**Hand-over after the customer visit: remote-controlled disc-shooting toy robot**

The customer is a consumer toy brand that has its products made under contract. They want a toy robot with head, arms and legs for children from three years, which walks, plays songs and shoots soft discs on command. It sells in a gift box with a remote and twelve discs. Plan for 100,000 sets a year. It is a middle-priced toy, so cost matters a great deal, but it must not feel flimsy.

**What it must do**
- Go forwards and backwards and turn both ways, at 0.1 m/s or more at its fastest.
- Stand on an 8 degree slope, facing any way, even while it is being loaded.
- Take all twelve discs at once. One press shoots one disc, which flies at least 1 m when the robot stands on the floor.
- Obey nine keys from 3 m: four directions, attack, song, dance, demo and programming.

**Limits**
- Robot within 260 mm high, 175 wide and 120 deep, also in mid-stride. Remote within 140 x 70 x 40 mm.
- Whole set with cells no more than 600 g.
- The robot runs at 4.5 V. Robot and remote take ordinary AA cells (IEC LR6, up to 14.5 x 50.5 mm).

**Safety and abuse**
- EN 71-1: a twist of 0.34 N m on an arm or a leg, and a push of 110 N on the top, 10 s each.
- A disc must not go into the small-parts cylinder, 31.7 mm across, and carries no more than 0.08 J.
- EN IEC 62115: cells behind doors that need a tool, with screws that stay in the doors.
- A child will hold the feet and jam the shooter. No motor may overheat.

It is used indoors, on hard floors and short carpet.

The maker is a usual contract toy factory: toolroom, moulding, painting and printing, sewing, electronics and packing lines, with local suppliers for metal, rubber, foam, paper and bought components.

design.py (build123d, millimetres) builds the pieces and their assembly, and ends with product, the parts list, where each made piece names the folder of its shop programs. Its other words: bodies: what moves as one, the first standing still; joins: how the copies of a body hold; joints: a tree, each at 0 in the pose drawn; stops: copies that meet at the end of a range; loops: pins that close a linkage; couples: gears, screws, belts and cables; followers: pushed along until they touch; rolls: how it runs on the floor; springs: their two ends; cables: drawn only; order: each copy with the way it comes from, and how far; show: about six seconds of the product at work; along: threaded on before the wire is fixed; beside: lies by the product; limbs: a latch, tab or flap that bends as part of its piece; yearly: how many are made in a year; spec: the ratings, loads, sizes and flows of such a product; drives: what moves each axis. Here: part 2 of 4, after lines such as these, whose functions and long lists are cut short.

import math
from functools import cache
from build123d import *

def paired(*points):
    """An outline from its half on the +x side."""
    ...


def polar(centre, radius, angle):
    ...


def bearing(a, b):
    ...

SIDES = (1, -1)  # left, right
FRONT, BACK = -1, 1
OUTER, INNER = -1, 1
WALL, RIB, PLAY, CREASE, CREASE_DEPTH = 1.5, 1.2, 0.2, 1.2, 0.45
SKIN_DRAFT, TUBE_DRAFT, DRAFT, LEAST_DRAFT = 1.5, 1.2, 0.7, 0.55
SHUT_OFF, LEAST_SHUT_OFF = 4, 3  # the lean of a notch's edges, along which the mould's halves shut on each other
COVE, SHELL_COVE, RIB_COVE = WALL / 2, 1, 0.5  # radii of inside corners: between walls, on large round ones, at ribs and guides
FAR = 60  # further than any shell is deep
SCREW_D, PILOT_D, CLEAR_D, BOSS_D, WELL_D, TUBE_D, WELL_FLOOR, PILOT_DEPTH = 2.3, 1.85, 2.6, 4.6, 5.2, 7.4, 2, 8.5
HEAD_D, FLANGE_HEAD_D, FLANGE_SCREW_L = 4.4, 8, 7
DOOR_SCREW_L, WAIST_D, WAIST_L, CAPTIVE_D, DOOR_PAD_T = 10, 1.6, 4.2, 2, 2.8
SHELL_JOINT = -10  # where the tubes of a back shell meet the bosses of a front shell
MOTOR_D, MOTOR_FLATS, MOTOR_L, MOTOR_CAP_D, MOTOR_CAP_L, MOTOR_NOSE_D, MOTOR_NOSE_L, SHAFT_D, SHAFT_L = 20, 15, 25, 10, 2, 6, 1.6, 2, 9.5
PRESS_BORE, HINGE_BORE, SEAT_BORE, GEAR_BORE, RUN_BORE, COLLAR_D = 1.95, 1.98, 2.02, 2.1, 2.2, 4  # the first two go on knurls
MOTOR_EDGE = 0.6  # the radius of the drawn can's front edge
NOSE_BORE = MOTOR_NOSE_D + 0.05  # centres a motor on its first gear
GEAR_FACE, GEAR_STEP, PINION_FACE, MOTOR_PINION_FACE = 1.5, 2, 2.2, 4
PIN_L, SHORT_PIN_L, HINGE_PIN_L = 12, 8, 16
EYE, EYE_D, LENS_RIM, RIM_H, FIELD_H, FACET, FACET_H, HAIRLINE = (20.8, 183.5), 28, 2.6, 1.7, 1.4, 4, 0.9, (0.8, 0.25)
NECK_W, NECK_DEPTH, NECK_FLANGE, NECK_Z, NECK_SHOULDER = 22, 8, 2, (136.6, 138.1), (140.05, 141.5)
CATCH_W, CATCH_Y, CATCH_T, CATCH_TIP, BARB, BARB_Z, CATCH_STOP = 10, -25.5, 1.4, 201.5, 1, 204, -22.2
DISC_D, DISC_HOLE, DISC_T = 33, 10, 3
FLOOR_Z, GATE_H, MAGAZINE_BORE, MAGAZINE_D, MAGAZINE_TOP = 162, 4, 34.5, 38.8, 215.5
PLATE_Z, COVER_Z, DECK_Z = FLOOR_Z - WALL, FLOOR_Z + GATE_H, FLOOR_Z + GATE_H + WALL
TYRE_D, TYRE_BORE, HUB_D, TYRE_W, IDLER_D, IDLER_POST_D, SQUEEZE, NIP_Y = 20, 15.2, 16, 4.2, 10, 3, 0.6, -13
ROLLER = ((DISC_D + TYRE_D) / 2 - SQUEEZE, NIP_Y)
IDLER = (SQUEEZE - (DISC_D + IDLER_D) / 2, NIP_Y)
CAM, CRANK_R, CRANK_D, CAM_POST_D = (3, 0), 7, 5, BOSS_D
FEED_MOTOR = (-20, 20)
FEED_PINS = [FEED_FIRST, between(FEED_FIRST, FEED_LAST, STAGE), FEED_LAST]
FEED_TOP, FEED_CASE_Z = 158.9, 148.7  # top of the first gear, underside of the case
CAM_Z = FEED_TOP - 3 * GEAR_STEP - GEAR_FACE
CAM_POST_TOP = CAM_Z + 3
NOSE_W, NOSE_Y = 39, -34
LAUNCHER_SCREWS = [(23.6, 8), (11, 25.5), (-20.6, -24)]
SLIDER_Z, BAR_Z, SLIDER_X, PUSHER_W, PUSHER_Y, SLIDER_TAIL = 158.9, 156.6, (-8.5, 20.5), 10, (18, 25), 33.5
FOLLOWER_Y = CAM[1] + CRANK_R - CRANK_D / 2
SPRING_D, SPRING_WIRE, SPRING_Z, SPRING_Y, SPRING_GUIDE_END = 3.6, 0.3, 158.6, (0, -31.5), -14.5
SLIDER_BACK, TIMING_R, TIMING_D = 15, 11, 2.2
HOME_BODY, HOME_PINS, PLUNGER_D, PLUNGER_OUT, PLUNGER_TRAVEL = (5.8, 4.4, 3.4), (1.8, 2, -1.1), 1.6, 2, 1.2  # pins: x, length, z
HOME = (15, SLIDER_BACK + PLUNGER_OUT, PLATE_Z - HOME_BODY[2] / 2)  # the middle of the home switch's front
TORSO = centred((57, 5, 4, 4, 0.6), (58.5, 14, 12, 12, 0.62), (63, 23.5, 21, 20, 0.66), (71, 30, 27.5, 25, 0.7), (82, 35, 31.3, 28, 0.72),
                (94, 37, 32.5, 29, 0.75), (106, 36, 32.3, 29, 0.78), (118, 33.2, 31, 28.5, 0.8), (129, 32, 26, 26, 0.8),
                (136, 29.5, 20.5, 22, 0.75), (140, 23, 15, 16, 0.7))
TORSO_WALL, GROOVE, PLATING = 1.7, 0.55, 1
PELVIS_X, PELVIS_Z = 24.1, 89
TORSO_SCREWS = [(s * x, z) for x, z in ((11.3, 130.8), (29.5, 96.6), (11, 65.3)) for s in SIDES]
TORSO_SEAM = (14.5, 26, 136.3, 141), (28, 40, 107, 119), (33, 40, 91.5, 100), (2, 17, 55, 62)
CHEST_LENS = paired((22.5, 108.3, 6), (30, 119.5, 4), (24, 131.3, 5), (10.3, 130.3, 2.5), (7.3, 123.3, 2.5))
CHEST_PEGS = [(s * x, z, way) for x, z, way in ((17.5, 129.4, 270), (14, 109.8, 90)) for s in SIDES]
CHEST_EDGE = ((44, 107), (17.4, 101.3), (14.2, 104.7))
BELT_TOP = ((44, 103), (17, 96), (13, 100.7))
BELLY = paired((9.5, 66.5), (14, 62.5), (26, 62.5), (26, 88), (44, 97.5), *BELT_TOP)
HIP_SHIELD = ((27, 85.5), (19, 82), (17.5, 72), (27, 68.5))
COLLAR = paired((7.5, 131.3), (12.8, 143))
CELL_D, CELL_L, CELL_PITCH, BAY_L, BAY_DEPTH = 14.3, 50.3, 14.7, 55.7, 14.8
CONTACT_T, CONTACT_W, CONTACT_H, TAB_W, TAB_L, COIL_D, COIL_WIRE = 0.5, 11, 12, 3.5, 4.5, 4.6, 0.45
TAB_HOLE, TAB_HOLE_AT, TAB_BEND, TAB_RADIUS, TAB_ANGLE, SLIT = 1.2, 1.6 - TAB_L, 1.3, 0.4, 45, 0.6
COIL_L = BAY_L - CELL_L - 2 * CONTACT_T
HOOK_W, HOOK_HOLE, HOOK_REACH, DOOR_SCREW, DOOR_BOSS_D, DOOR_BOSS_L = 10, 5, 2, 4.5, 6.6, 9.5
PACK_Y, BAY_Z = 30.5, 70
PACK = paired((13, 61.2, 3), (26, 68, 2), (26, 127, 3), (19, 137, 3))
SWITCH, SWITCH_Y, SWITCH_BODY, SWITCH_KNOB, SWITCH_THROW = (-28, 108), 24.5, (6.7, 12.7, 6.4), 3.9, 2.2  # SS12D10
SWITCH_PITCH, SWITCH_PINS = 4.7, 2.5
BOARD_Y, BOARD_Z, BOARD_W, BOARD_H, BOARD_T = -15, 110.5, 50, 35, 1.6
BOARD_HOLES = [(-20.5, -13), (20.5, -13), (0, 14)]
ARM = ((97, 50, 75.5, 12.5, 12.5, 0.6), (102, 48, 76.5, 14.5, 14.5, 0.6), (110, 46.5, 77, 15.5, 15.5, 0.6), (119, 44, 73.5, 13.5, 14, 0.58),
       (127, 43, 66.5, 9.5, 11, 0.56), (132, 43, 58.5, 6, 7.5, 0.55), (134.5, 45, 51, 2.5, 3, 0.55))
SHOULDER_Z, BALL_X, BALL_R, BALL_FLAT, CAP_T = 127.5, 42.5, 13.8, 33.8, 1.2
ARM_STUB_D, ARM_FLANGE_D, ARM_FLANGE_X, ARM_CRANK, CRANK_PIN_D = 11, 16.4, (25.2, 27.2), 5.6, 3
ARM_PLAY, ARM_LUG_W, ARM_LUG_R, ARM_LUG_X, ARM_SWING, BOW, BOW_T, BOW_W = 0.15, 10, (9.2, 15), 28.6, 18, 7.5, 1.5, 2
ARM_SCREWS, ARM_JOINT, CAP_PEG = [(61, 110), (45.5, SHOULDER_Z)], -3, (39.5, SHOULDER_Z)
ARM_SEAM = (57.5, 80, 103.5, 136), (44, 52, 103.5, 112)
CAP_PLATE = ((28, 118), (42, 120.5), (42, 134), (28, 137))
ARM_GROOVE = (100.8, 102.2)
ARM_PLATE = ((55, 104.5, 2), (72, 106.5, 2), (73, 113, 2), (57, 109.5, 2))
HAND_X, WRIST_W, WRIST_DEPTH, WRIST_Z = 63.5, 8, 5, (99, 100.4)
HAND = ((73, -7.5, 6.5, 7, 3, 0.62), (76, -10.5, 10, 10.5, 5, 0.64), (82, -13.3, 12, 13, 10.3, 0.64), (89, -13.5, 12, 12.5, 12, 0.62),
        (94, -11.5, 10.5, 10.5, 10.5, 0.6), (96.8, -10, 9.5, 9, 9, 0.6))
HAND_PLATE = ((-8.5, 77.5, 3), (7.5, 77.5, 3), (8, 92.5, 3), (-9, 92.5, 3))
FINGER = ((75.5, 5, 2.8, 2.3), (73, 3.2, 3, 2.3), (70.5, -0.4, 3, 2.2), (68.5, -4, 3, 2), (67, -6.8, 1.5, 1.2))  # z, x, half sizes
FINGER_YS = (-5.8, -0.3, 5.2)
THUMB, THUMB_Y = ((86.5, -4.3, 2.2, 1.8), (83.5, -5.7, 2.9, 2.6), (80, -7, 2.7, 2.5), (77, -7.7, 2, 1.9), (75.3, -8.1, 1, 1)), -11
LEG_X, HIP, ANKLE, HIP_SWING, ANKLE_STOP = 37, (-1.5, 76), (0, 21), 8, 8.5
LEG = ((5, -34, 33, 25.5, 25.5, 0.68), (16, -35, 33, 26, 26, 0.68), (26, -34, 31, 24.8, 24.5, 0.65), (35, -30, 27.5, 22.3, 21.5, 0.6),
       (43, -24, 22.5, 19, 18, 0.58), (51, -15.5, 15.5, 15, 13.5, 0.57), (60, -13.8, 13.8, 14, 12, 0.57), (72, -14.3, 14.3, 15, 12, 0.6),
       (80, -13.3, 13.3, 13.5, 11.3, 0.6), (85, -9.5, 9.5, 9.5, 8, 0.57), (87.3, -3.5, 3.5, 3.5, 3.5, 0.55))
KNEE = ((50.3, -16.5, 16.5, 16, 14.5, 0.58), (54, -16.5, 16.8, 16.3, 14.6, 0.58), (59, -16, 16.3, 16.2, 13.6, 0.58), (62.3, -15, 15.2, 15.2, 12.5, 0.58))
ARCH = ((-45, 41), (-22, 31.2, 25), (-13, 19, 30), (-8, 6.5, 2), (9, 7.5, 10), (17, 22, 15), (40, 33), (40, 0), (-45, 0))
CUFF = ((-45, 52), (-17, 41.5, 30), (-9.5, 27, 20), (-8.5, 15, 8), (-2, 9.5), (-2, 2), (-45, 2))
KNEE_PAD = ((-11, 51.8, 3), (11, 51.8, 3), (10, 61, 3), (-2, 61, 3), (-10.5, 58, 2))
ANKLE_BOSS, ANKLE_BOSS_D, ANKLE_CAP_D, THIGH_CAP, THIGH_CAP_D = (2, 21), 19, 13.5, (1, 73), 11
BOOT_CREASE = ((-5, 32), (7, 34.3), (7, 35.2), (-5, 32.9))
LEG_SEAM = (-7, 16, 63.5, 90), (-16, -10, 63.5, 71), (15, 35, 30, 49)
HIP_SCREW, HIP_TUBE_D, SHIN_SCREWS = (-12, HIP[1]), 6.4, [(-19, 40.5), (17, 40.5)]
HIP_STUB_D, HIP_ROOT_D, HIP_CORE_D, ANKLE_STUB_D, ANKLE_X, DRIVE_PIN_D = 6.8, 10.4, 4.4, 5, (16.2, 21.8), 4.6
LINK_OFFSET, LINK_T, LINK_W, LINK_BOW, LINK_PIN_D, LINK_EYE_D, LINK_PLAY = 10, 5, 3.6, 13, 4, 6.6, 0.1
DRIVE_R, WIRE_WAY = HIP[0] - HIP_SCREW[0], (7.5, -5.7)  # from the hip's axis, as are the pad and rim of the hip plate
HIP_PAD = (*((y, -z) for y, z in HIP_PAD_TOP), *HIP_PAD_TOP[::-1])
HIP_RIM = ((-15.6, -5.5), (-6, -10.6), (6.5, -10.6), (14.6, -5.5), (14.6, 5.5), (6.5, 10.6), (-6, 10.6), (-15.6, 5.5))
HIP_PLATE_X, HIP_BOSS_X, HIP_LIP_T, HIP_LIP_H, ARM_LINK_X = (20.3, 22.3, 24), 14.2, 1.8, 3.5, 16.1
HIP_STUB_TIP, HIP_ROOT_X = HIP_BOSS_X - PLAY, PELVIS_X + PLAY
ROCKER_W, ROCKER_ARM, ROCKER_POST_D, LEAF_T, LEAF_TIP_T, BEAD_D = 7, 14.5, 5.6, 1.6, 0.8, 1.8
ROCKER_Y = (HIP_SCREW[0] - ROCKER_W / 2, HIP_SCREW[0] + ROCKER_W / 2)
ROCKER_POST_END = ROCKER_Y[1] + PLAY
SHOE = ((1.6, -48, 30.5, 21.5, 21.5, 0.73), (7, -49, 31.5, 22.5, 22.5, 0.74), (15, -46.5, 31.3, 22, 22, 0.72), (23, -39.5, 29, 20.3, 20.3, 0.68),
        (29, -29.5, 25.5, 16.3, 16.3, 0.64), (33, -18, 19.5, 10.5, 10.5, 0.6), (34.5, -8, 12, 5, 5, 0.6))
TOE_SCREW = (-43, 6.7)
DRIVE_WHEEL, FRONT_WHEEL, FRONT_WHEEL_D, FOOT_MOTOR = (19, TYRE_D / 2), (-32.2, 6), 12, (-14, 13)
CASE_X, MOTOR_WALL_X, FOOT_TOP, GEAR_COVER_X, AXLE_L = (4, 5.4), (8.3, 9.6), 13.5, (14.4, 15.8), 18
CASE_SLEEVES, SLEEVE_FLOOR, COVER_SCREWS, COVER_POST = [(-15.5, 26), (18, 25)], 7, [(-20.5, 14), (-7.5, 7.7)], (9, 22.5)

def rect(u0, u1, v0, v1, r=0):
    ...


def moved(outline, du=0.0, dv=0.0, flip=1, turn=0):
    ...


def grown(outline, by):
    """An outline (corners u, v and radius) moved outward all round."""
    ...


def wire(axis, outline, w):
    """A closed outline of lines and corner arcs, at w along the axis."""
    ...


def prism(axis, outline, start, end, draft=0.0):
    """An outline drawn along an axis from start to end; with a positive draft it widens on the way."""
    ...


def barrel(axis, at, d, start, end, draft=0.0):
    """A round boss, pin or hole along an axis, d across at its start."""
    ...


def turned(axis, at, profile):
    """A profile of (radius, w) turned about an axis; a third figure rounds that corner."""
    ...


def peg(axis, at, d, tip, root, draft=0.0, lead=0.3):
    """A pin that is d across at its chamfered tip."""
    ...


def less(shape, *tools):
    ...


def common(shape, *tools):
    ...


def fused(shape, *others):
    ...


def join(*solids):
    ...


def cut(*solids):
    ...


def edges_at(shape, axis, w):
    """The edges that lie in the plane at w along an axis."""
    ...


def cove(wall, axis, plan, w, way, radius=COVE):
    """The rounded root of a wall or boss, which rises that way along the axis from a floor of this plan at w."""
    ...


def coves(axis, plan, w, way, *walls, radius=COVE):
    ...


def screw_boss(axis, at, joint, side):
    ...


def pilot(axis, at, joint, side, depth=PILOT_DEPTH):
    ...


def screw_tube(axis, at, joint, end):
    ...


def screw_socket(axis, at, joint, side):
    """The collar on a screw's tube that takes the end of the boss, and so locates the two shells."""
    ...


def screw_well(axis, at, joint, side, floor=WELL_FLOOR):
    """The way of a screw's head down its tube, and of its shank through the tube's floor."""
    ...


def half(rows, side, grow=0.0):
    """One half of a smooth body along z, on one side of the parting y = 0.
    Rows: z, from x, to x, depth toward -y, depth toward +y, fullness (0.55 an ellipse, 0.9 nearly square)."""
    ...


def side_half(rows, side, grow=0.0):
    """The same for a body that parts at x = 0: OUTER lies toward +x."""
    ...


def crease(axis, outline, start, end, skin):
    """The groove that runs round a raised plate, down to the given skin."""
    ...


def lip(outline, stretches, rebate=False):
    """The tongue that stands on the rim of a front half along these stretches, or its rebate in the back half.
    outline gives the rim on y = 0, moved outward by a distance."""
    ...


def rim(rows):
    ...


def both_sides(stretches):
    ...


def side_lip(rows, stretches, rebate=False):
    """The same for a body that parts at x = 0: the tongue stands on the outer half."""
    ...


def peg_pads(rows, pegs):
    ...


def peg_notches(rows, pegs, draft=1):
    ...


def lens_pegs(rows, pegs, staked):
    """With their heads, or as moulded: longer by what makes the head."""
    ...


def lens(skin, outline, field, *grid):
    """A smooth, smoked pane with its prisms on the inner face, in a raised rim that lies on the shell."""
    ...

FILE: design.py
def make_tyre():
    """70 Shore A; its stretch holds three times the pull of 8600 rpm. It is 20.7 across on its hub, but drawn as moulded"""
    with BuildPart() as tyre:
        with BuildSketch():
            Circle(TYRE_D / 2)
            Circle(TYRE_BORE / 2, mode=Mode.SUBTRACT)
        extrude(amount=TYRE_W)
        chamfer(tyre.edges().filter_by(GeomType.CIRCLE).sort_by(SortBy.RADIUS)[-2:], 0.4)
    return tyre.part


def free_wheel(d, bore, width):
    with BuildPart() as wheel:
        with BuildSketch(Plane.XZ):
            Polygon((bore / 2, 0), (d / 2 - 0.3, 0), (d / 2, 0.3), (d / 2, width - 0.3), (d / 2 - 0.3, width), (d / 2 - 1.2, width),
                    (d / 2 - 1.3, 1.4),
                    (bore / 2 + 1.1, 1.4), (bore / 2 + 1, width), (bore / 2, width), align=None)
        revolve(axis=Axis.Z)
    return wheel.part


def make_front_wheel():
    return free_wheel(FRONT_WHEEL_D, RUN_BORE, TYRE_W)


def make_idler():
    return free_wheel(IDLER_D, IDLER_POST_D + PLAY, GATE_H - 2 * PLAY)


def make_pin(length):
    """Dowel pin ISO 2338, or the blank of a knurled pin."""
    with BuildPart() as pin:
        Cylinder(SHAFT_D / 2, length, align=(Align.CENTER, Align.CENTER, Align.MIN))
        chamfer(pin.edges().filter_by(GeomType.CIRCLE), 0.2)
    return pin.part


def make_axle():
    return make_pin(AXLE_L)


def make_hinge_pin():
    return make_pin(HINGE_PIN_L)


def motor_section(axis, at, turn, grow, start, end, draft=0.0):
    """The can of a 130 motor, or its cradle; the flats face along turn."""
    flats = moved(rect(-MOTOR_FLATS / 2 - grow, MOTOR_FLATS / 2 + grow, -MOTOR_D, MOTOR_D), *at, turn=turn)
    return common(barrel(axis, at, MOTOR_D + 2 * grow, start, end, draft), prism(axis, flats, start, end, draft))


def make_motor():
    with BuildPart() as motor:
        add(motor_section("z", (0, 0), 0, 0, -MOTOR_L, 0))
        fillet(motor.edges().group_by(Axis.Z)[-1], MOTOR_EDGE)
        join(barrel("z", (0, 0), MOTOR_CAP_D, -MOTOR_L - MOTOR_CAP_L, -MOTOR_L), barrel("z", (0, 0), MOTOR_NOSE_D, 0, MOTOR_NOSE_L))
        cut(barrel("z", (0, 0), SHAFT_D + 0.1, -MOTOR_L, MOTOR_NOSE_L))
    return motor.part


def make_motor_shaft():
    with BuildPart() as shaft:
        add(barrel("z", (0, 0), SHAFT_D, -MOTOR_L + 0.1, SHAFT_L))
        chamfer(shaft.edges().sort_by(Axis.Z)[-1], 0.2)
    return shaft.part


# ---------------------------------------------------------------- launcher

LAUNCHER_PLAN = ((-NOSE_W / 2, -27.5), (-NOSE_W / 2, NOSE_Y), (NOSE_W / 2, NOSE_Y), (NOSE_W / 2, -26), (30, -26.5, 4), (37, -14, 6), (36, 2, 3),
                 (27, 13), (18, 32.5, 2), (-22, 32.5, 4), (-33.5, 20, 5), (-33.5, 7, 3), (-27, -2), (-27, -27.5, 3))
MOTOR_SEATS = [(ROLLER, DECK_Z, 90), (FEED_MOTOR, FLOOR_Z, 90)]  # centre, face, side of the hold-down screw
HOLD_DOWNS = [(polar(at, MOTOR_D / 2 + 2.6, bearing((0, 0), at) + turn), z + MOTOR_L) for at, z, turn in MOTOR_SEATS]


def gear_faces(top, k):
    """Where the k-th compound gear of a train begins and ends."""
    return top - k * GEAR_STEP, top - k * GEAR_STEP - GEAR_FACE - PINION_FACE


def home_outline():
    return rect(HOME[0] - HOME_BODY[0] / 2, HOME[0] + HOME_BODY[0] / 2, HOME[1], HOME[1] + HOME_BODY[1])


def make_launcher_plate():
    """The end of its slot holds the sprung slider where the parked crank pin meets it."""
    lane, under = MAGAZINE_BORE / 2, SPRING_Z - SPRING_D / 2
    rim = common(barrel("z", (0, 0), MAGAZINE_BORE + 2 * WALL, FLOOR_Z, COVER_Z, -DRAFT), prism("z", rect(-20, 20, -4, 20), FLOOR_Z, COVER_Z, -DRAFT))
    bore = barrel("z", (0, 0), MAGAZINE_BORE, FLOOR_Z, COVER_Z, DRAFT)
    rim = less(fused(rim, cove(rim, "z", LAUNCHER_PLAN, FLOOR_Z, 1)), bore.fillet(RIB_COVE, edges_at(bore, "z", FLOOR_Z)),
               prism("z", rect(-lane + 0.05, lane - 0.05, -6, -0.5), FLOOR_Z, COVER_Z, DRAFT))
    seat = less(prism("z", rect(CAM[0] - 3.4, CAM[0] + 3.4, SPRING_Y[1] - 1.4, SPRING_GUIDE_END), PLATE_Z, under, -DRAFT),
                prism("z", rect(CAM[0] - 2, CAM[0] + 2, SPRING_Y[1], -10), PLATE_Z, under, DRAFT))
    guides = [prism("z", rect(s * lane, s * (lane + WALL), NOSE_Y, -22), FLOOR_Z, COVER_Z, -DRAFT) for s in SIDES]
    bosses = [barrel("z", at, 5.4, FLOOR_Z, COVER_Z, -DRAFT) for at in LAUNCHER_SCREWS]
    pocket, slot = home_outline(), rect(HOME[0] - PLUNGER_D, HOME[0] + PLUNGER_D, SLIDER_BACK, HOME[1] + 1)
    fence = less(prism("z", grown(pocket, 0.1 + RIB), PLATE_Z, PLATE_Z - 2), *(prism("z", o, PLATE_Z, under) for o in (grown(pocket, 0.1), slot)))
    with BuildPart() as plate:
        add(prism("z", LAUNCHER_PLAN, PLATE_Z, FLOOR_Z))
        join(rim, *guides, *bosses, barrel("z", IDLER, IDLER_POST_D, FLOOR_Z, COVER_Z + 1.2, -LEAST_DRAFT))
        join(*coves("z", LAUNCHER_PLAN, FLOOR_Z, 1, *guides, radius=RIB_COVE), *coves("z", LAUNCHER_PLAN, FLOOR_Z, 1, *bosses))
        join(cove(seat, "z", LAUNCHER_PLAN, PLATE_Z, -1, RIB_COVE))
        join(seat, fence, prism("z", rect(SLIDER_X[0] - PLAY - RIB, SLIDER_X[0] - PLAY, -12, 3.5), PLATE_Z, SLIDER_Z))
        join(*(barrel("z", at, COLLAR_D, gear_faces(FEED_TOP, k)[0] + PLAY, PLATE_Z, DRAFT) for k, at in enumerate(FEED_PINS)))
        cut(prism("z", rect(-PUSHER_W / 2 - PLAY, PUSHER_W / 2 + PLAY, PUSHER_Y[0] - 2 * CRANK_R - 0.5, PUSHER_Y[1] + 0.05), PLATE_Z, COVER_Z, DRAFT),
            barrel("z", ROLLER, TYRE_D + 2.2, PLATE_Z, FLOOR_Z), prism("z", rect(NOSE_W / 2, 40, -30, ROLLER[1] + 9), PLATE_Z, FLOOR_Z),
            barrel("z", FEED_MOTOR, NOSE_BORE, PLATE_Z, FLOOR_Z), barrel("z", FEED_MOTOR, NOSE_BORE, FLOOR_Z - 0.3, FLOOR_Z, 45))
        cut(*(barrel("z", at, CLEAR_D, PLATE_Z, COVER_Z, LEAST_DRAFT) for at in LAUNCHER_SCREWS),
            *(barrel("z", at, SEAT_BORE, 150, PLATE_Z + 0.4) for at in FEED_PINS))
    return plate.part


def make_magazine():
    """Roof of the disc path, magazine tube and cradles for both motors. The rib in front keeps the lid's catch from being overbent."""
    cradle_top = DECK_Z + 11
    tube = barrel("z", (0, 0), MAGAZINE_D, DECK_Z, MAGAZINE_TOP, -LEAST_DRAFT)
    ribbed = fused(tube, prism("z", rect(-0.5, 0.5, CATCH_STOP, -18.5), BARB_Z, DECK_Z, LEAST_DRAFT))
    ribbed = ribbed.fillet(RIB_COVE, [edge for edge in ribbed.edges() if -20 < edge.center().Y < -18 and edge.bounding_box().size.Z > 30])
    cradles = [motor_section("z", at, bearing((0, 0), at), 1.5, COVER_Z, cradle_top, -DRAFT) for at, _, _ in MOTOR_SEATS]
    bosses = [barrel("z", at, BOSS_D, z, COVER_Z, LEAST_DRAFT) for at, z in HOLD_DOWNS]
    pockets = [motor_section("z", at, bearing((0, 0), at), PLAY, z, z + MOTOR_L, LEAST_DRAFT) for at, z, _ in MOTOR_SEATS]
    with BuildPart() as magazine:
        add(prism("z", LAUNCHER_PLAN, COVER_Z, DECK_Z))
        join(ribbed, *cradles, *bosses)
        join(*(prism("z", moved(rect(18, 22, -5, 5), turn=bearing((0, 0), at)), DECK_Z, cradle_top, -DRAFT) for at, _, _ in MOTOR_SEATS))
        for walls, radius in (([tube], SHELL_COVE), (cradles, COVE), (bosses, RIB_COVE)):
            join(*coves("z", LAUNCHER_PLAN, DECK_Z, 1, *walls, radius=radius))
        cut(*(pocket.fillet(RIB_COVE, pocket.edges().group_by(Axis.Z)[0]) for pocket in pockets))
        cut(barrel("z", (0, 0), MAGAZINE_BORE, COVER_Z, MAGAZINE_TOP, LEAST_DRAFT), barrel("z", ROLLER, MOTOR_NOSE_D + PLAY, COVER_Z, DECK_Z),
            barrel("z", IDLER, IDLER_POST_D + PLAY, COVER_Z, DECK_Z), *(barrel("z", at, CLEAR_D, COVER_Z, DECK_Z) for at in LAUNCHER_SCREWS))
        cut(*(pilot("z", at, z, -1) for at, z in HOLD_DOWNS), *(barrel("z", at, 2, z - PILOT_DEPTH - 1.2, COVER_Z, DRAFT) for at, z in HOLD_DOWNS))
    return magazine.part


def make_feed_case():
    floor = FEED_CASE_Z + WALL
    plan = ((-23.4, -26.6, 3), (7, -28.3, 3), (21, -12, 5), (26.6, 5, 2), (26.6, 11, 2), (13, 29, 3), (-6, 26, 3), (-21, 14, 3), (-24.5, 2, 3))
    with BuildPart() as case:
        add(prism("z", plan, FEED_CASE_Z, floor))
        join(*(barrel("z", at, BOSS_D, PLATE_Z, floor, DRAFT) for at in LAUNCHER_SCREWS))
        join(*(barrel("z", at, COLLAR_D, gear_faces(FEED_TOP, k)[1] - PLAY, floor, DRAFT) for k, at in enumerate(FEED_PINS)),
             *(barrel("z", at, COLLAR_D, FEED_CASE_Z, FEED_CASE_Z - RIB, -DRAFT) for at in FEED_PINS))
        join(barrel("z", CAM, CAM_POST_D + 2.6, floor, CAM_Z - PLAY), barrel("z", CAM, CAM_POST_D, CAM_Z - PLAY, CAM_POST_TOP, -LEAST_DRAFT),
             barrel("z", CAM, BOSS_D, FEED_CASE_Z, CAM_POST_TOP - PILOT_DEPTH - 0.5, -DRAFT))
        join(prism("z", rect(SLIDER_X[1] - 1.3, SLIDER_X[1] + 1.4, -6, 12), SLIDER_Z - PLAY, floor, DRAFT),  # ledge, fence and rests of the slider
             prism("z", rect(SLIDER_X[1] + PLAY, SLIDER_X[1] + 1.4, -2, 12), SLIDER_Z - PLAY, PLATE_Z - PLAY),
             *(prism("z", rect(x - RIB / 2, x + RIB / 2, 16.5, 25), SLIDER_Z - PLAY, floor, DRAFT) for x in (-3.5, 3.5)),
             prism("z", rect(CAM[0] - RIB / 2, CAM[0] + RIB / 2, -27, -16.5), SPRING_Z - SPRING_D / 2 - PLAY, floor, DRAFT),
             prism("z", rect(HOME[0] - RIB / 2, HOME[0] + RIB / 2, HOME[1], HOME[1] + HOME_BODY[1]), PLATE_Z - HOME_BODY[2] - 0.1, floor, DRAFT))
        cut(*(pilot("z", at, PLATE_Z, -1, 10) for at in LAUNCHER_SCREWS), *(barrel("z", at, SEAT_BORE, FEED_CASE_Z, PLATE_Z) for at in FEED_PINS),
            pilot("z", CAM, CAM_POST_TOP, -1, FLANGE_SCREW_L + 0.8), barrel("z", (CAM[0], CAM[1] - TIMING_R), TIMING_D, FEED_CASE_Z, floor))
        cut(*(barrel("z", at, SEAT_BORE, (top := gear_faces(FEED_TOP, k)[1] - PLAY) - 0.3, top, 45) for k, at in enumerate(FEED_PINS)))
    return case.part


def make_slider():
    """The crank pin pushes the bar underneath, and the spring on the nose brings it back; the lug pushes the lowest disc.
    The spring is guided from end to end: by the finger on the nose, and beyond it by the plate's channel.
    Back at rest, the pad under its shoulder presses the home switch."""
    (x0, x1), bar, w = SLIDER_X, FOLLOWER_Y - 2, PUSHER_W / 2
    with BuildPart() as slider:
        with BuildSketch(Plane.XY.offset(SLIDER_Z)):
            Polygon((x0, bar), (x1, bar), (x1, SLIDER_BACK), (w + 2, SLIDER_BACK), (w, 17), (w, SLIDER_TAIL), (-w, SLIDER_TAIL), (-w, 17),
                    (x0, SLIDER_BACK), align=None)
        extrude(amount=PLATE_Z - PLAY - SLIDER_Z)
        join(prism("x", ((bar, SLIDER_Z), (bar, BAR_Z), (FOLLOWER_Y - 0.3, BAR_Z), (FOLLOWER_Y, BAR_Z + 0.3), (FOLLOWER_Y, SLIDER_Z)),
                   CAM[0] - CRANK_R - 2, CAM[0] + CRANK_R + 2),
             prism("z", rect(HOME[0] - PLUNGER_D, HOME[0] + PLUNGER_D, SLIDER_BACK - WALL, SLIDER_BACK), HOME[2] - PLUNGER_D / 2 - PLAY, SLIDER_Z))
        join(prism("z", rect(CAM[0] - SPRING_D / 2, CAM[0] + SPRING_D / 2, SPRING_Y[0], bar), SPRING_Z - 1.4, PLATE_Z - PLAY),
             prism("z", rect(CAM[0] - 1, CAM[0] + 1, SPRING_GUIDE_END, SPRING_Y[0]), SPRING_Z - 1, SPRING_Z + 1))
        join(prism("z", rect(-w, w, *PUSHER_Y), PLATE_Z - PLAY, FLOOR_Z + DISC_T - 0.6, -DRAFT))
        cut(prism("z", rect(-w + WALL, w - WALL, PUSHER_Y[0] + WALL, PUSHER_Y[1] - WALL), SLIDER_Z, FLOOR_Z + 1, -DRAFT))
    return slider.part


def make_coil(d, wire_d, length):
    with BuildPart() as coil:
        with BuildSketch():
            Circle(d / 2)
            Circle(d / 2 - wire_d, mode=Mode.SUBTRACT)
        extrude(amount=length)
    return coil.part


def make_return_spring():
    return make_coil(SPRING_D, SPRING_WIRE, SPRING_Y[0] - SPRING_Y[1])


def make_disc():
    with BuildPart() as disc:
        with BuildSketch():
            Circle(DISC_D / 2)
            Circle(DISC_HOLE / 2, mode=Mode.SUBTRACT)
        extrude(amount=DISC_T)
    return disc.part


# ---------------------------------------------------------------- cell bays, contacts and doors, for the robot (3 cells) and the remote (2)


def cell_xs(cells):
    return [(k - (cells - 1) / 2) * CELL_PITCH for k in range(cells)]


def contact_places(cells):
    """(x, end, bridge) of each contact plate; end 0 is the bottom. The cells lie in series, the first with its plus at the top."""
    xs = cell_xs(cells)
    return [(xs[0], 1, False), *(((a + b) / 2, k % 2, True) for k, (a, b) in enumerate(zip(xs, xs[1:]))), (xs[-1], (cells - 1) % 2, False)]


def bay_outline(cells, z, grow=0.0):
    return rect(-cells * CELL_PITCH / 2 - grow, cells * CELL_PITCH / 2 + grow, z - grow, z + BAY_L + grow, max(COVE + grow, 0))


def bay_wall(cells, z, deck):
    return prism("y", bay_outline(cells, z, WALL), deck - BAY_DEPTH - WALL, deck, DRAFT)


def bay_room(cells, z, deck):
    """Its corners are round, but for the two ends of the floor, where the contact plates stand."""
    floor, xs = deck - BAY_DEPTH, cell_xs(cells)
    room = prism("y", [corner[:2] for corner in bay_outline(cells, z)], floor, deck + 1, LEAST_DRAFT)
    room = room.fillet(COVE, [edge for edge in room.edges() if abs(edge.center().X) > 1 and edge.center().Y < deck])
    dividers = [prism("y", rect((a + b - RIB) / 2, (a + b + RIB) / 2, z + 8, z + BAY_L - 8), floor, floor + 3.6, -1) for a, b in zip(xs, xs[1:])]
    return less(room, *(fused(rib, cove(rib, "y", bay_outline(cells, z + 1, -2), floor, 1, RIB_COVE)) for rib in dividers))


def door_places(z, screw_end):
    """Height of the door's screw, and the ends of the hole for its hook, at the other end of the bay."""
    middle, way = z + BAY_L / 2, 1 if screw_end else -1
    hook = middle - way * (BAY_L / 2 + WALL + 0.3)
    return middle + way * (BAY_L / 2 + DOOR_SCREW), sorted((hook, hook - way * HOOK_HOLE))


def bay_hollows(cells, z, deck, screw_end):
    """The bay with its dividers, slits for the contacts' tabs, the hole for the door's hook and the pilot of its screw."""
    floor, (screw, hook) = deck - BAY_DEPTH, door_places(z, screw_end)
    slits = [prism("y", rect(x - TAB_W / 2 - 0.1, x + TAB_W / 2 + 0.1, (w := z + end * (BAY_L - SLIT)), w + SLIT), floor - WALL, floor)
             for x, end, _ in contact_places(cells)]
    return [bay_room(cells, z, deck), *slits,
            prism("y", rect(-HOOK_W / 2 - PLAY, HOOK_W / 2 + PLAY, *hook), deck - WALL - 0.4, deck + 1),
            pilot("y", (0, screw), deck, -1, DOOR_BOSS_L - WALL)]


def door(cells):
    """About the middle of the bay's mouth, the screw below. It slides up, and its hook catches under the deck.
    The screw cuts its way through the pad once, and is then captive by its waist; undone, it tilts the door up about the hook."""
    screw, hook = door_places(-BAY_L / 2, 0)
    w, h = cells * CELL_PITCH / 2 + 1.3, BAY_L / 2 + 1.5
    root = hook[1] - PLAY
    with BuildPart() as lid:
        add(prism("y", paired((4, screw - 3.3, 2.5), (5.5, -h, 1), (w, -h, 2), (w, h, 2), (HOOK_W / 2 + 1, h + 0.5, 1), (HOOK_W / 2 + 0.5, root)), 0,
                  WALL, -5))
        join(prism("x", ((0, root - 1.6), (0, root), (-WALL - 0.1, root), (-WALL - 0.1, root + HOOK_REACH), (-WALL - 0.9, root + HOOK_REACH),
                         (-WALL - 1.4, root + 0.5),
                         (-WALL - 1.4, root - 1.5)), -HOOK_W / 2, HOOK_W / 2))
        join(barrel("y", (0, screw), HEAD_D + 1.6, WALL, DOOR_PAD_T, -5))
        cut(turned("y", (0, screw), [(0, 0), (CAPTIVE_D / 2, 0), (CAPTIVE_D / 2, DOOR_PAD_T - (HEAD_D - CAPTIVE_D) / 2), (HEAD_D / 2, DOOR_PAD_T),
                                     (0, DOOR_PAD_T)]))
        cut(*(prism("y", rect(-6, 6, z, z + 1.2, 0.5), WALL - 0.4, WALL + 1) for z in (14, 17, 20)))
    return lid.part


def make_robot_door():
    return door(3)


def make_remote_door():
    return door(2)


def contact_outline(bridge):
    w = (CONTACT_W + bridge * CELL_PITCH) / 2
    return paired((TAB_W / 2, -TAB_L, 0.8), (TAB_W / 2, 0, 0), (w, 0, 1), (w, CONTACT_H, 1.5))


def contact_blank(bridge):
    with BuildPart() as blank:
        extrude(Face(wire("z", contact_outline(bridge), 0)), CONTACT_T, dir=(0, 0, 1))
        cut(barrel("z", (0, TAB_HOLE_AT), TAB_HOLE, 0, CONTACT_T))
    return blank.part


def make_contact(bridge=False):
    """A stiff plate; the coil at the cell's other end presses. Its tab is bent over under the floor of the bay"""
    blank, allowance = contact_blank(bridge), math.radians(TAB_ANGLE) * (TAB_RADIUS + CONTACT_T / 2)
    bend = Axis((0, -TAB_BEND, CONTACT_T + TAB_RADIUS), (-1, 0, 0))
    with BuildPart() as contact:
        add(common(blank, prism("z", rect(-FAR, FAR, -TAB_BEND, FAR), -1, 1)))
        revolve(Face(wire("y", rect(-TAB_W / 2, TAB_W / 2, 0, CONTACT_T), -TAB_BEND)), bend, TAB_ANGLE)
        join(common(blank.moved(Pos(0, allowance)), prism("z", rect(-FAR, FAR, -FAR, -TAB_BEND), -1, 1)).rotate(bend, TAB_ANGLE))
    return contact.part


def make_bridge_contact():
    return make_contact(True)


def make_cell_spring():
    return make_coil(COIL_D, COIL_WIRE, COIL_L)


# ---------------------------------------------------------------- torso


def hip_cutouts(side, grow=0.0):
    return [prism("y", rect(s * (PELVIS_X - grow), s * 50, 50, PELVIS_Z + grow, COVE + grow), -side, side * 40, LEAST_DRAFT) for s in SIDES]

def torso_notches(side):
    """Openings across the seam: the neck, the shoulder bearings and the seats of the hip plates."""
    pad = moved(grown(HIP_PAD, 0.1), *HIP)
    wedge = lambda x: prism("y", rect(-x, x, 50, 150), -side, side * 20, -SHUT_OFF)  # their ends lean as their edges do
    return [prism("y", rect(-NECK_W / 2 - 0.2, NECK_W / 2 + 0.2, 137, 143), -side, side * (NECK_DEPTH + 0.15), -SHUT_OFF),
            *(common(barrel("x", (0, SHOULDER_Z), ARM_STUB_D + 2 * ARM_PLAY, s * 26, s * 37), wedge(36)) for s in SIDES),
            *(common(prism("x", pad, s * (HIP_PLATE_X[0] + 0.5), s * (PELVIS_X + 2)), wedge(PELVIS_X + 1.5)) for s in SIDES)]


def drum(side, at, d, x0, x1):
    """Half of a round flange about x, its ends drafted."""
    return common(barrel("x", at, d, x0, x1), prism("y", rect(x0, x1, at[1] - d, at[1] + d), 0, side * d, -DRAFT))


def torso_skin(side):
    """Body with its belt and belly plate, the groove over the belt, and the rings that the arms bear on."""
    with BuildPart() as skin:
        add(half(TORSO, side))
        cut(less(prism("y", paired(*BELT_TOP[::-1], *CHEST_EDGE), -side, side * 40, DRAFT), half(TORSO, side, -GROOVE)))
        join(common(half(TORSO, side, PLATING), prism("y", grown(BELLY, 0.3), 0, side * 40, -DRAFT)))
        if side == FRONT:
            cut(less(prism("y", COLLAR, -8, -40, DRAFT), half(TORSO, side, -CREASE_DEPTH)))
            cut(*(crease("y", moved(HIP_SHIELD, flip=s), -5, -40, half(TORSO, side, PLATING - GROOVE)) for s in SIDES))
            join(*(common(half(TORSO, side, 2 * PLATING), prism("y", moved(HIP_SHIELD, flip=s), -5, -40, -DRAFT)) for s in SIDES))
        join(*(drum(side, (0, SHOULDER_Z), ARM_STUB_D + 4, s * 26, s * (BALL_FLAT - ARM_PLAY)) for s in SIDES))
    return skin.part


def torso_ribs(side):
    """Cradles for the stubs of the arms, stops that meet the flanks of their lugs, and lips that keep the hip plates in their seats"""
    flank = moved(rect(ARM_LUG_W / 2, FAR, -FAR / 2, 0), 0, SHOULDER_Z, turn=ARM_SWING)
    x, z = ARM_FLANGE_X[0] + 1, min(z for _, z, _ in moved(rect(0, ARM_LUG_W / 2, -ARM_LUG_R[1], 0), 0, SHOULDER_Z, turn=ARM_SWING)[1:])
    stop = ((x, z), (36, z), (36, z + 1.4), (x + 2, z + 1.4), (x + 2, z + 3.4), (x, z + 3.4))
    face, edge = HIP_PLATE_X[0] - 0.15, max(z for _, z in HIP_RIM) + 0.15
    ribs = [rect(ARM_FLANGE_X[1] + ARM_PLAY, 36, SHOULDER_Z + z - 0.7, SHOULDER_Z + z + 0.7) for z in (-5.9, 0, 5.9)]
    for way, back in ((1, edge + HIP_LIP_T), (-1, edge + 6)):
        hook = ((face - HIP_LIP_T, edge - HIP_LIP_H), (face, edge - HIP_LIP_H), (face, edge), (PELVIS_X, edge), (PELVIS_X, back),
                (face - HIP_LIP_T, back))
        ribs.append(tuple((x, HIP[1] + way * z) for x, z in hook))
    return [*(prism("y", moved(outline, flip=s), 0, side * 33, LEAST_DRAFT) for outline in ribs for s in SIDES),
            *(common(prism("y", moved(stop, flip=s), 0, side * 33, LEAST_DRAFT), prism("x", moved(flank, flip=side), -FAR, FAR)) for s in SIDES)]


def torso_lip(rebate=False):
    return lip(rim(TORSO), both_sides(TORSO_SEAM), rebate)


def make_torso_front():
    holes, prop = [(x, BOARD_Z + z) for x, z in BOARD_HOLES], (SWITCH[0] + 0.6, SWITCH[1] - SWITCH_PITCH / 2)
    post = peg("y", prop, 3.2, SWITCH_Y - SWITCH_BODY[2] - 0.1, -26, LEAST_DRAFT)  # backs the switch against a finger
    inside = [*(screw_boss("y", at, SHELL_JOINT, FRONT) for at in TORSO_SCREWS), *(screw_boss("y", at, BOARD_Y, FRONT) for at in holes),
              barrel("y", (0, HIP[1]), ROCKER_POST_D, ROCKER_POST_END, -40, LEAST_DRAFT),
              prism("y", rect(-RIB / 2, RIB / 2, HIP[1] - 6, HIP[1] + 6), ROCKER_Y[0] - PLAY, -40, DRAFT),
              post, prism("y", rect(-38, prop[0], prop[1] - 0.5, prop[1] + 0.5), -0.5, -26, LEAST_DRAFT),
              *torso_ribs(FRONT), *peg_pads(TORSO, CHEST_PEGS)]
    with BuildPart() as torso:
        add(torso_skin(FRONT))
        cut(*hip_cutouts(FRONT))
        cut(less(half(TORSO, FRONT, -TORSO_WALL), *hip_cutouts(FRONT, WALL), *inside))
        join(*torso_lip(), common(post, prism("y", rect(-38, 0, 90, 120), -0.4, PACK_Y)))
        cut(*torso_notches(FRONT), prism("y", grown(CHEST_LENS, -LENS_RIM), -17, -40, DRAFT))
        cut(*(pilot("y", at, SHELL_JOINT, FRONT) for at in TORSO_SCREWS), *(pilot("y", at, BOARD_Y, FRONT) for at in holes),
            pilot("y", (0, HIP[1]), ROCKER_POST_END, FRONT, 19), *peg_notches(TORSO, CHEST_PEGS))
    return torso.part


def pack(grow=0.0):
    """The flat back round the cell bay, and the pad of the switch."""
    x, z = SWITCH
    return [prism("y", grown(PACK, grow), PACK_Y + grow, 8, DRAFT),
            prism("y", grown(rect(x - 5.2, x + 8, z - 8.4, z + 8.4, 2), grow), SWITCH_Y + WALL + grow, 8, DRAFT)]


def switch_slot():
    x, z = SWITCH
    return prism("y", rect(x - SWITCH_KNOB / 2 - 0.3, x + SWITCH_KNOB / 2 + 0.3, z - (SWITCH_KNOB + SWITCH_THROW) / 2 - 0.3,
                           z + (SWITCH_KNOB + SWITCH_THROW) / 2 + 0.3),
                 SWITCH_Y - 0.1, PACK_Y + 1, DRAFT)


def make_torso_back():
    x, z = SWITCH
    inside = [bay_wall(3, BAY_Z, PACK_Y), *torso_ribs(BACK), *(screw_tube("y", at, SHELL_JOINT, FAR) for at in TORSO_SCREWS),
              *(prism("y", rect(at[0] - 2.5, at[0] + 2.5, at[1], 141), 11, PACK_Y, DRAFT) for at in TORSO_SCREWS[:2]),
              barrel("y", (0, door_places(BAY_Z, 0)[0]), DOOR_BOSS_D, PACK_Y - DOOR_BOSS_L, PACK_Y, DRAFT),
              *(prism("y", rect(x - 2.5, -22, z + s * (SWITCH_BODY[1] / 2 + 0.1), z + s * (SWITCH_BODY[1] / 2 + 1.3)), SWITCH_Y - 3, PACK_Y)
                for s in SIDES)]
    hollow, switch_hollow = pack(-WALL)
    hollow = hollow.fillet(RIB_COVE, edges_at(hollow, "y", PACK_Y - WALL))
    with BuildPart() as torso:
        add(torso_skin(BACK))
        join(*pack())
        cut(*hip_cutouts(BACK))
        cut(less(less(fused(half(TORSO, BACK, -TORSO_WALL), hollow, switch_hollow), *hip_cutouts(BACK, WALL), *inside),
                 cove(bay_wall(3, BAY_Z, PACK_Y), "y", PACK, PACK_Y - WALL, -1, RIB_COVE)))
        cut(*torso_lip(rebate=True))
        join(*(screw_tube("y", at, SHELL_JOINT, 0) for at in TORSO_SCREWS), *(screw_socket("y", at, SHELL_JOINT, FRONT) for at in TORSO_SCREWS[:4]))
        cut(*torso_notches(BACK), switch_slot(), *(screw_well("y", at, SHELL_JOINT, BACK) for at in TORSO_SCREWS))
        cut(*bay_hollows(3, BAY_Z, PACK_Y, 0))
    return torso.part


@cache
def make_chest_lens(staked=True):
    """Four pegs locate it in the torso, and are heat-staked inside"""
    with BuildPart() as chest:
        add(lens(TORSO, prism("y", CHEST_LENS, -15, -42, -1), prism("y", grown(CHEST_LENS, -LENS_RIM), -15, -42), (0, 120.3), 15, 6))
        join(*lens_pegs(TORSO, CHEST_PEGS, staked))
    return chest.part


def stub_r(x):
    """The hip's stub tapers with its bending moment. Its root bears 4.8 N m, or 65 N sideways at the foot."""
    return (HIP_STUB_D + (HIP_ROOT_D - HIP_STUB_D) * (x - HIP_STUB_TIP) / (HIP_ROOT_X - HIP_STUB_TIP)) / 2


def hip_cone(grow, start, end):
    return turned("x", (0, 0), [(0, start), (stub_r(start) + grow, start), (stub_r(end) + grow, end), (0, end)])


def hip_bore():
    return hip_cone(PLAY / 2, HIP_BOSS_X, HIP_PLATE_X[2])


def make_hip_plate():
    """Bearing of a leg, post of its link and stop of its swing; it sits in the wall of the pelvis.
    The motor's lead is laid into a notch of its edge, which that wall closes. About the hip's axis"""
    inner, shoulder, outer = HIP_PLATE_X
    (y, z), r, link = polar((0, 0), -DRIVE_R, -HIP_SWING), DRIVE_PIN_D / 2 + 0.25, LEG_X - LINK_T / 2 - PLAY
    with BuildPart() as plate:
        add(prism("x", HIP_RIM, inner + 0.5, shoulder))
        join(prism("x", HIP_RIM, inner + 0.5, inner, -45), prism("x", HIP_PAD, shoulder, outer), hip_cone(PLAY / 2 + WALL, HIP_BOSS_X, inner))
        join(prism("x", rect(LINK_OFFSET - 2.1, LINK_OFFSET + 2.1, -3.2, 3.2, 2), link, outer, LEAST_DRAFT),
             peg("x", (LINK_OFFSET, 0), LINK_PIN_D, LEG_X + LINK_T / 2 + 0.8, link))
        cut(hip_bore(), prism("x", rect(y - r - 0.1, y + r, -z - r + 0.1, z + r - 0.1, r - 0.05), inner, outer),
            *(prism("x", rect(WIRE_WAY[0] - 1.2, WIRE_WAY[0] + 1.2, s * (WIRE_WAY[1] + 1.3), -s * 13, 1), inner, outer, LEAST_DRAFT) for s in SIDES))
    return plate.part


def make_rocker():
    """Its forks straddle the drive pins of both legs, so that one goes back as the other goes forward. The prongs are tapered leaves:
    when both legs are forced the same way they give 1.4 at 9 N, and the hips' stops take the load"""
    hub_d, spread, root = ROCKER_POST_D + 3, (DRIVE_PIN_D + BEAD_D) / 2 + 0.1, 5.4
    leaves = paired((1.5, 3.5), (1.5, root, 0.5), (ROCKER_ARM, spread - LEAF_TIP_T / 2), (ROCKER_ARM, spread + LEAF_TIP_T / 2), (1.5, root + LEAF_T))
    with BuildPart() as rocker:
        for face in ROCKER_Y:
            join(barrel("y", (0, 0), hub_d, HIP_SCREW[0], face, -LEAST_DRAFT),
                 *(prism("y", moved(leaves, turn=turn), HIP_SCREW[0], face, -LEAST_DRAFT) for turn in (0, 180)),
                 *(barrel("y", (s * ROCKER_ARM, t * spread), BEAD_D, HIP_SCREW[0], face, -LEAST_DRAFT) for s in SIDES for t in SIDES))
        cut(rocker_bore())
    return rocker.part


def rocker_bore():
    return barrel("y", (0, 0), ROCKER_POST_D + PLAY, *ROCKER_Y[::-1], LEAST_DRAFT)


def make_leg_link():
    """With the leg it keeps the body upright. The body's weight stands between hip and link, and keeps all four pivots seated.
    Walking asks 1.5 N of it. The bow gives 2.6 at 30 N; by then the stops of ankle and hip take the load"""
    length = math.dist(HIP, ANKLE)
    with BuildPart() as bar:
        with BuildSketch():
            SlotArc(Edge.make_three_point_arc((0, 0), (length / 2, LINK_BOW), (length, 0)), LINK_W)
            with Locations((0, 0), (length, 0)):
                Circle(LINK_EYE_D / 2)
                Circle((LINK_PIN_D + LINK_PLAY) / 2, mode=Mode.SUBTRACT)
        extrude(amount=LINK_T)
    return bar.part


def make_arm_link():
    """Swinging the arm takes 0.4 N. The bow gives 3.2 at 3 N, so that a hand can force the arm to its stop.
    Its top is sprung aside as the arm is laid in; a screw tube of the torso's back then keeps it on the crank pin"""
    length = math.dist(HIP_SCREW, (ARM_CRANK, SHOULDER_Z))
    with BuildPart() as bar:
        with BuildSketch():
            SlotArc(Edge.make_three_point_arc((2.6, 0.8), (length / 2, -BOW), (length, 0)), BOW_T)
            for x, bore in ((0, DRIVE_PIN_D + 0.3), (length, CRANK_PIN_D + PLAY)):
                with Locations((x, 0)):
                    Circle(bore / 2 + 1.4)
                    Circle(bore / 2, mode=Mode.SUBTRACT)
        extrude(amount=BOW_W)
    return bar.part


# ---------------------------------------------------------------- arms and hands


def ball(side, radius, grow=0.0):
    """Half of the shoulder ball, flat toward the torso."""
    sphere = Solid.make_sphere(radius + grow, Plane((BALL_X, 0, SHOULDER_Z), x_dir=(0, -side, 0), z_dir=(1, 0, 0)))
    return common(sphere, prism("y", rect(BALL_FLAT - grow, 70, 100, 150), 0, side * 20, -DRAFT))


def arm_body(side, grow=0.0):
    """Arm, ball and stub. In front the ball is smaller, by the cap that covers it."""
    return fused(half(ARM, side, grow), ball(side, BALL_R - (CAP_T + 0.05) * (side == FRONT), grow),
                 drum(side, (0, SHOULDER_Z), ARM_STUB_D + 2 * grow, ARM_FLANGE_X[0] + 0.2 - grow, BALL_X))


def wrist_notch(side):
    notch = prism("y", rect(HAND_X - WRIST_DEPTH - 0.15, HAND_X + WRIST_DEPTH + 0.15, 94, 99.5), -side, side * (WRIST_W / 2 + 0.15), -DRAFT)
    return common(notch, prism("y", rect(40, 85, ARM[0][0] - 0.5, 105), -side, side * 10, -SHUT_OFF))


def crank_pin():
    at, root = (ARM_CRANK, SHOULDER_Z), ARM_LINK_X + BOW_W + PLAY
    return fused(peg("x", at, CRANK_PIN_D, ARM_LINK_X - 0.4, root), barrel("x", at, CRANK_PIN_D + 1.2, root, ARM_FLANGE_X[0] + 1))


def arm_wells():
    return [screw_well("y", at, ARM_JOINT, BACK) for at in ARM_SCREWS]


def arm_lip(rebate=False):
    return lip(rim(ARM), ARM_SEAM, rebate)


@cache
def make_arm(side, hand=1):
    if hand < 0:
        return make_arm(side).mirror(Plane.YZ)
    floor = prism("y", rect(40, 85, 90, WRIST_Z[0] - 0.15), 0, side * 20, LEAST_DRAFT)
    (x0, x1), r, (neck, tip) = ARM_FLANGE_X, ARM_FLANGE_D / 2, (SHOULDER_Z - h for h in ARM_LUG_R)
    lead_in = turned("x", (0, SHOULDER_Z), [(r - 0.7, x1 + 0.1), (r + 0.1, x1 - 0.7), (r + 0.1, x1 + 0.1)])
    lug = ((x0 + 0.1, SHOULDER_Z - 6.5), (x0 + 0.1, tip), (ARM_LUG_X, tip), (ARM_LUG_X, neck - 1), (x1 - 0.1, neck), (x1 - 0.1, SHOULDER_Z - 6.5))
    with BuildPart() as arm:
        add(arm_body(side))
        join(less(drum(side, (0, SHOULDER_Z), ARM_FLANGE_D, x0, x1), lead_in), prism("y", lug, 0, side * ARM_LUG_W / 2, -DRAFT))
        cut(less(prism("y", rect(40, 85, *ARM_GROOVE), -side, side * 20, DRAFT), half(ARM, side, -0.5)))
        if side == FRONT:
            join(common(half(ARM, side, 0.9), prism("y", ARM_PLATE, -3, -20, -DRAFT)))
            cut(less(arm_body(side, -WALL), floor, *(screw_boss("y", at, ARM_JOINT, FRONT) for at in ARM_SCREWS)))
            join(*arm_lip())
            cut(wrist_notch(side), *(pilot("y", at, ARM_JOINT, FRONT, 7.5) for at in ARM_SCREWS), barrel("y", CAP_PEG, 3.1, -9, -15))
        else:
            cut(less(arm_body(side, -WALL), floor, *(screw_tube("y", at, ARM_JOINT, 20) for at in ARM_SCREWS)))
            cut(*arm_lip(rebate=True))
            join(*(screw_tube("y", at, ARM_JOINT, 0) for at in ARM_SCREWS), *(screw_socket("y", at, ARM_JOINT, FRONT) for at in ARM_SCREWS), crank_pin())
            cut(wrist_notch(side), *arm_wells())
    return arm.part


@cache
def make_shoulder_cap(hand=1):
    if hand < 0:
        return make_shoulder_cap().mirror(Plane.YZ)
    with BuildPart() as cap:
        add(ball(FRONT, BALL_R))
        join(common(prism("y", CAP_PLATE, -7, -BALL_R - 0.2, -25), prism("y", rect(BALL_FLAT + 0.1, 70, 100, 150), 0, -20, -2)))
        cut(less(ball(FRONT, BALL_R - CAP_T - 1, 1), barrel("y", CAP_PEG, 3, -10, -15)))
        cut(half(ARM, FRONT, 0.15))
    return cap.part


def digit(rows, y):
    """A finger or thumb, through level ovals."""
    return Solid.make_loft([Wire(Edge.make_ellipse(a + 0.01, b, Plane((x, y, z)))) for z, x, a, b in rows])


@cache
def make_hand(side, hand=1):
    """The back of the hand carries the fingers, the palm the thumb. The flange of the wrist is trapped in the arm."""
    if hand < 0:
        return make_hand(side).mirror(Plane.YZ)
    out = -side
    with BuildPart() as shell:
        add(side_half(HAND, side))
        join(prism("x", rect(-WRIST_W / 2, WRIST_W / 2, 96, WRIST_Z[0] + 0.5), 0, out * WRIST_DEPTH, -DRAFT),
             prism("x", rect(-WRIST_W / 2 - 2, WRIST_W / 2 + 2, *WRIST_Z), 0, out * (WRIST_DEPTH + 2), -DRAFT))
        if side == OUTER:
            join(common(side_half(HAND, side, 0.7), prism("x", HAND_PLATE, 3, 20, -DRAFT)))
            join(*(digit(FINGER, y) for y in FINGER_YS))
        else:
            join(digit(THUMB, THUMB_Y))
        room = prism("x", rect(-20, 20, HAND[0][0] + WALL, HAND[-1][0] - WALL), 0, out * 20, -1)
        cut(less(common(side_half(HAND, side, -WALL), room), barrel("x", (0, 85), 4.4 if side == INNER else 3.4, 0, out * 20, DRAFT)),
            hand_notch(side))
        if side == OUTER:  # peg and socket
            join(barrel("x", (0, 85), 2.35, -2.8, 0))
        else:
            cut(barrel("x", (0, 85), 2.4, 0, -3), barrel("x", (0, 85), 2.2, -3, -9.5, -DRAFT))
    return shell.part


def hand_notch(side):
    return prism("x", rect(-WRIST_W / 2 + WALL, WRIST_W / 2 - WALL, 94, WRIST_Z[1] + 1), side, -side * (WRIST_DEPTH - WALL), -SHUT_OFF)


# ---------------------------------------------------------------- legs and shoes


def leg_body(side, grow=0.0):
    """The leg with its knee band. The band's hollow ends a wall short of the band, so that the wall runs on round both steps"""
    span = prism("x", rect(-FAR, FAR, KNEE[0][0] - grow, KNEE[-1][0] + grow), side, -side * 25, -SKIN_DRAFT)
    return fused(side_half(LEG, side, grow), common(side_half(KNEE, side, grow), span))


def arch(side):
    """What the boot leaves open over the shoe; its edge leans, for the mould's halves shut on each other along it."""
    return prism("x", grown(ARCH, 0.45), side, -side * 35, -LEAST_SHUT_OFF)


def leg_holes():
    """From outside the inner half: the slot for the link's post, which also passes the motor's plug; below it the lead's place;
    the pilot of the stub and the bore of the drive pin."""
    return [fused(prism("x", moved(rect(LINK_OFFSET - 2.9, LINK_OFFSET + 2.6, -5.2, 5.2, 2.4), *HIP), -5, -16, DRAFT),
                  barrel("x", (HIP[0] + WIRE_WAY[0] + 0.3, HIP[1] + WIRE_WAY[1]), 4.4, -5, -16, DRAFT)),
            pilot("x", HIP, HIP_STUB_TIP - LEG_X, 1, 5.5), pilot("x", HIP_SCREW, ROCKER_ARM - 2 - LEG_X, 1, 10)]


def leg_cores():
    """From inside it: the pilot of the hip screw and the hollow of the stub."""
    start, root = HIP_STUB_TIP + 5.5 - LEG_X, HIP_ROOT_X - LEG_X
    return [pilot("x", HIP_SCREW, 0, -1),
            turned("x", HIP, [(0, start), (PILOT_D / 2, start), (HIP_CORE_D / 2, root), (HIP_CORE_D / 2 + 0.13, 0), (0, 0)])]


def hip_scoop():
    return turned("x", HIP_SCREW, [(0, 0), (CLEAR_D / 2, 0), (CLEAR_D / 2, WELL_FLOOR), (WELL_D / 2, WELL_FLOOR), (WELL_D / 2 + 2, 20), (0, 20)])


@cache
def make_leg(side, hand=1):
    if hand < 0:
        return make_leg(side).mirror(Plane.YZ)
    out, inner_face = -side, HIP_ROOT_X - LEG_X
    proud = lambda rows, by, shape: common(side_half(rows, side, by), shape)
    ankle_ring = barrel("x", ANKLE, ANKLE_STUB_D + 3.4, out * (ANKLE_X[1] + PLAY), out * 30, TUBE_DRAFT)
    ankle_stub = peg("x", ANKLE, ANKLE_STUB_D - 0.05, out * (ANKLE_X[0] + PLAY), out * 30, LEAST_DRAFT)
    with BuildPart() as leg:
        add(side_half(LEG, side))
        cut(crease("x", CUFF, side, out * 35, side_half(LEG, side, -CREASE_DEPTH)))
        join(proud(LEG, 1.1, prism("x", CUFF, 0, out * 35, -DRAFT)))
        join(proud(LEG, 1.4, barrel("x", ANKLE_BOSS, ANKLE_BOSS_D + 0.6, out * 15, out * 35, -1)))
        join(proud(LEG, 2.1, less(barrel("x", ANKLE_BOSS, ANKLE_CAP_D + 0.6, out * 15, out * 35, -1),
                                  prism("x", moved(((0, 0, 1), (9, -5), (9, 6)), *ANKLE_BOSS), out * 15, out * 35, 1))))
        join(side_half(KNEE, side))
        if side == OUTER:
            join(proud(KNEE, 0.9, prism("x", KNEE_PAD, 5, 25, -DRAFT)),
                 proud(LEG, 0.8, barrel("x", THIGH_CAP, THIGH_CAP_D, 8, 20, -1)))
            cut(less(prism("x", BOOT_CREASE, 15, 30, DRAFT), side_half(LEG, side, -CREASE_DEPTH)))
            join(barrel("x", HIP_SCREW, TUBE_D + 0.6, 0, 3.2, -DRAFT))
            keeper = prism("x", moved(rect(LINK_OFFSET - RIB / 2, LINK_OFFSET + RIB / 2, -4.5, 4.5), *HIP), LINK_T / 2 + 1.1, 20, DRAFT)  # of the link
            inside = [barrel("x", HIP_SCREW, TUBE_D + 0.6, 0, 20, 6), barrel("x", HIP, HIP_CORE_D + 1.6, 0, 20, DRAFT), keeper,
                      *(screw_boss("x", at, 0, 1) for at in SHIN_SCREWS)]
        else:  # the stub that is the hip's pivot, and the drive pin on the screw's boss
            join(barrel("x", HIP_SCREW, HIP_TUBE_D, 0, inner_face, -TUBE_DRAFT),
                 peg("x", HIP_SCREW, DRIVE_PIN_D, ROCKER_ARM - 2 - LEG_X, inner_face + 0.5, LEAST_DRAFT),
                 barrel("x", HIP, HIP_ROOT_D + 2, inner_face, -7, DRAFT), hip_cone(0, HIP_STUB_TIP, HIP_ROOT_X).moved(Pos(-LEG_X, *HIP)))
            web = prism("x", moved(rect(-0.7, 0.7, -20, 14), *HIP), -LINK_T / 2 - 0.7, -20, DRAFT)  # leads the stub's moment down the thigh
            inside = [barrel("x", HIP_SCREW, HIP_TUBE_D - 0.6, 0, -20, DRAFT), barrel("x", HIP, HIP_CORE_D + 2.8, 0, -20, 5), web,
                      *(screw_tube("x", at, 0, -30) for at in SHIN_SCREWS)]
        cut(less(leg_body(side, -WALL), ankle_ring, ankle_stub, *inside))
        cut(arch(side), barrel("x", ANKLE, 2.4, out * ANKLE_X[0], out * 24.5, -DRAFT))
        if side == OUTER:  # a spigot enters the hollow of the stub
            join(*side_lip(LEG, LEG_SEAM), peg("x", HIP, HIP_CORE_D + 0.1, -3.5, 0, LEAST_DRAFT))
            cut(hip_scoop(), barrel("x", HIP, 2.2, -3.5, 8, -LEAST_DRAFT), *(pilot("x", at, 0, 1, 7.3) for at in SHIN_SCREWS))
        else:
            cut(*side_lip(LEG, LEG_SEAM, rebate=True))
            join(screw_socket("x", SHIN_SCREWS[1], 0, 1))
            cut(*leg_holes(), *leg_cores(), *(screw_well("x", at, 0, -1) for at in SHIN_SCREWS))
    return leg.part


def shoe_notches(side):
    """Openings across the seam: for both wheels, and for the link with the wires."""
    out = -side
    return [prism("x", rect(DRIVE_WHEEL[0] - 8.6, DRIVE_WHEEL[0] + 8.6, -2, 4.6), side, out * (TYRE_W / 2 + 0.8), -DRAFT),
            prism("x", rect(FRONT_WHEEL[0] - 6, FRONT_WHEEL[0] + 6, -2, 4), side, out * (TYRE_W / 2 + 0.4), -DRAFT),
            prism("x", rect(-10, 6.5, 31, 40), side, out * (LINK_T / 2 + 0.6), -DRAFT)]


def shoe_room(side):
    """The hollow of a shoe's half, rounded where its wall meets the sole."""
    room = less(side_half(SHOE, side, -WALL), prism("x", rect(-60, 40, 0, SHOE[0][0] + WALL), 0, -side * 25, SKIN_DRAFT))
    return room.fillet(SHELL_COVE, room.faces().sort_by(Axis.Z)[0].edges().sort_by(SortBy.LENGTH)[-1:])


def ankle_bore(side):
    return barrel("x", ANKLE, ANKLE_STUB_D + 0.1, -side * ANKLE_X[0], -side * 25, LEAST_DRAFT)


def shoe_wells():
    return [screw_well("x", TOE_SCREW, 0, -1), *(screw_well("x", at, 0, -1, SLEEVE_FLOOR) for at in CASE_SLEEVES)]


def ankle_stops(side):
    """Pads on the shoe's crown that the tubes of the shin screws meet"""
    met = [polar(ANKLE, math.dist(ANKLE, at), bearing(ANKLE, at) - math.copysign(ANKLE_STOP, at[0])) for at in SHIN_SCREWS]
    return [prism("x", rect(y - 2.2, y + 2.2, 28, z - TUBE_D / 2 - 0.1), 0, -side * 4.5, -DRAFT) for y, z in met]
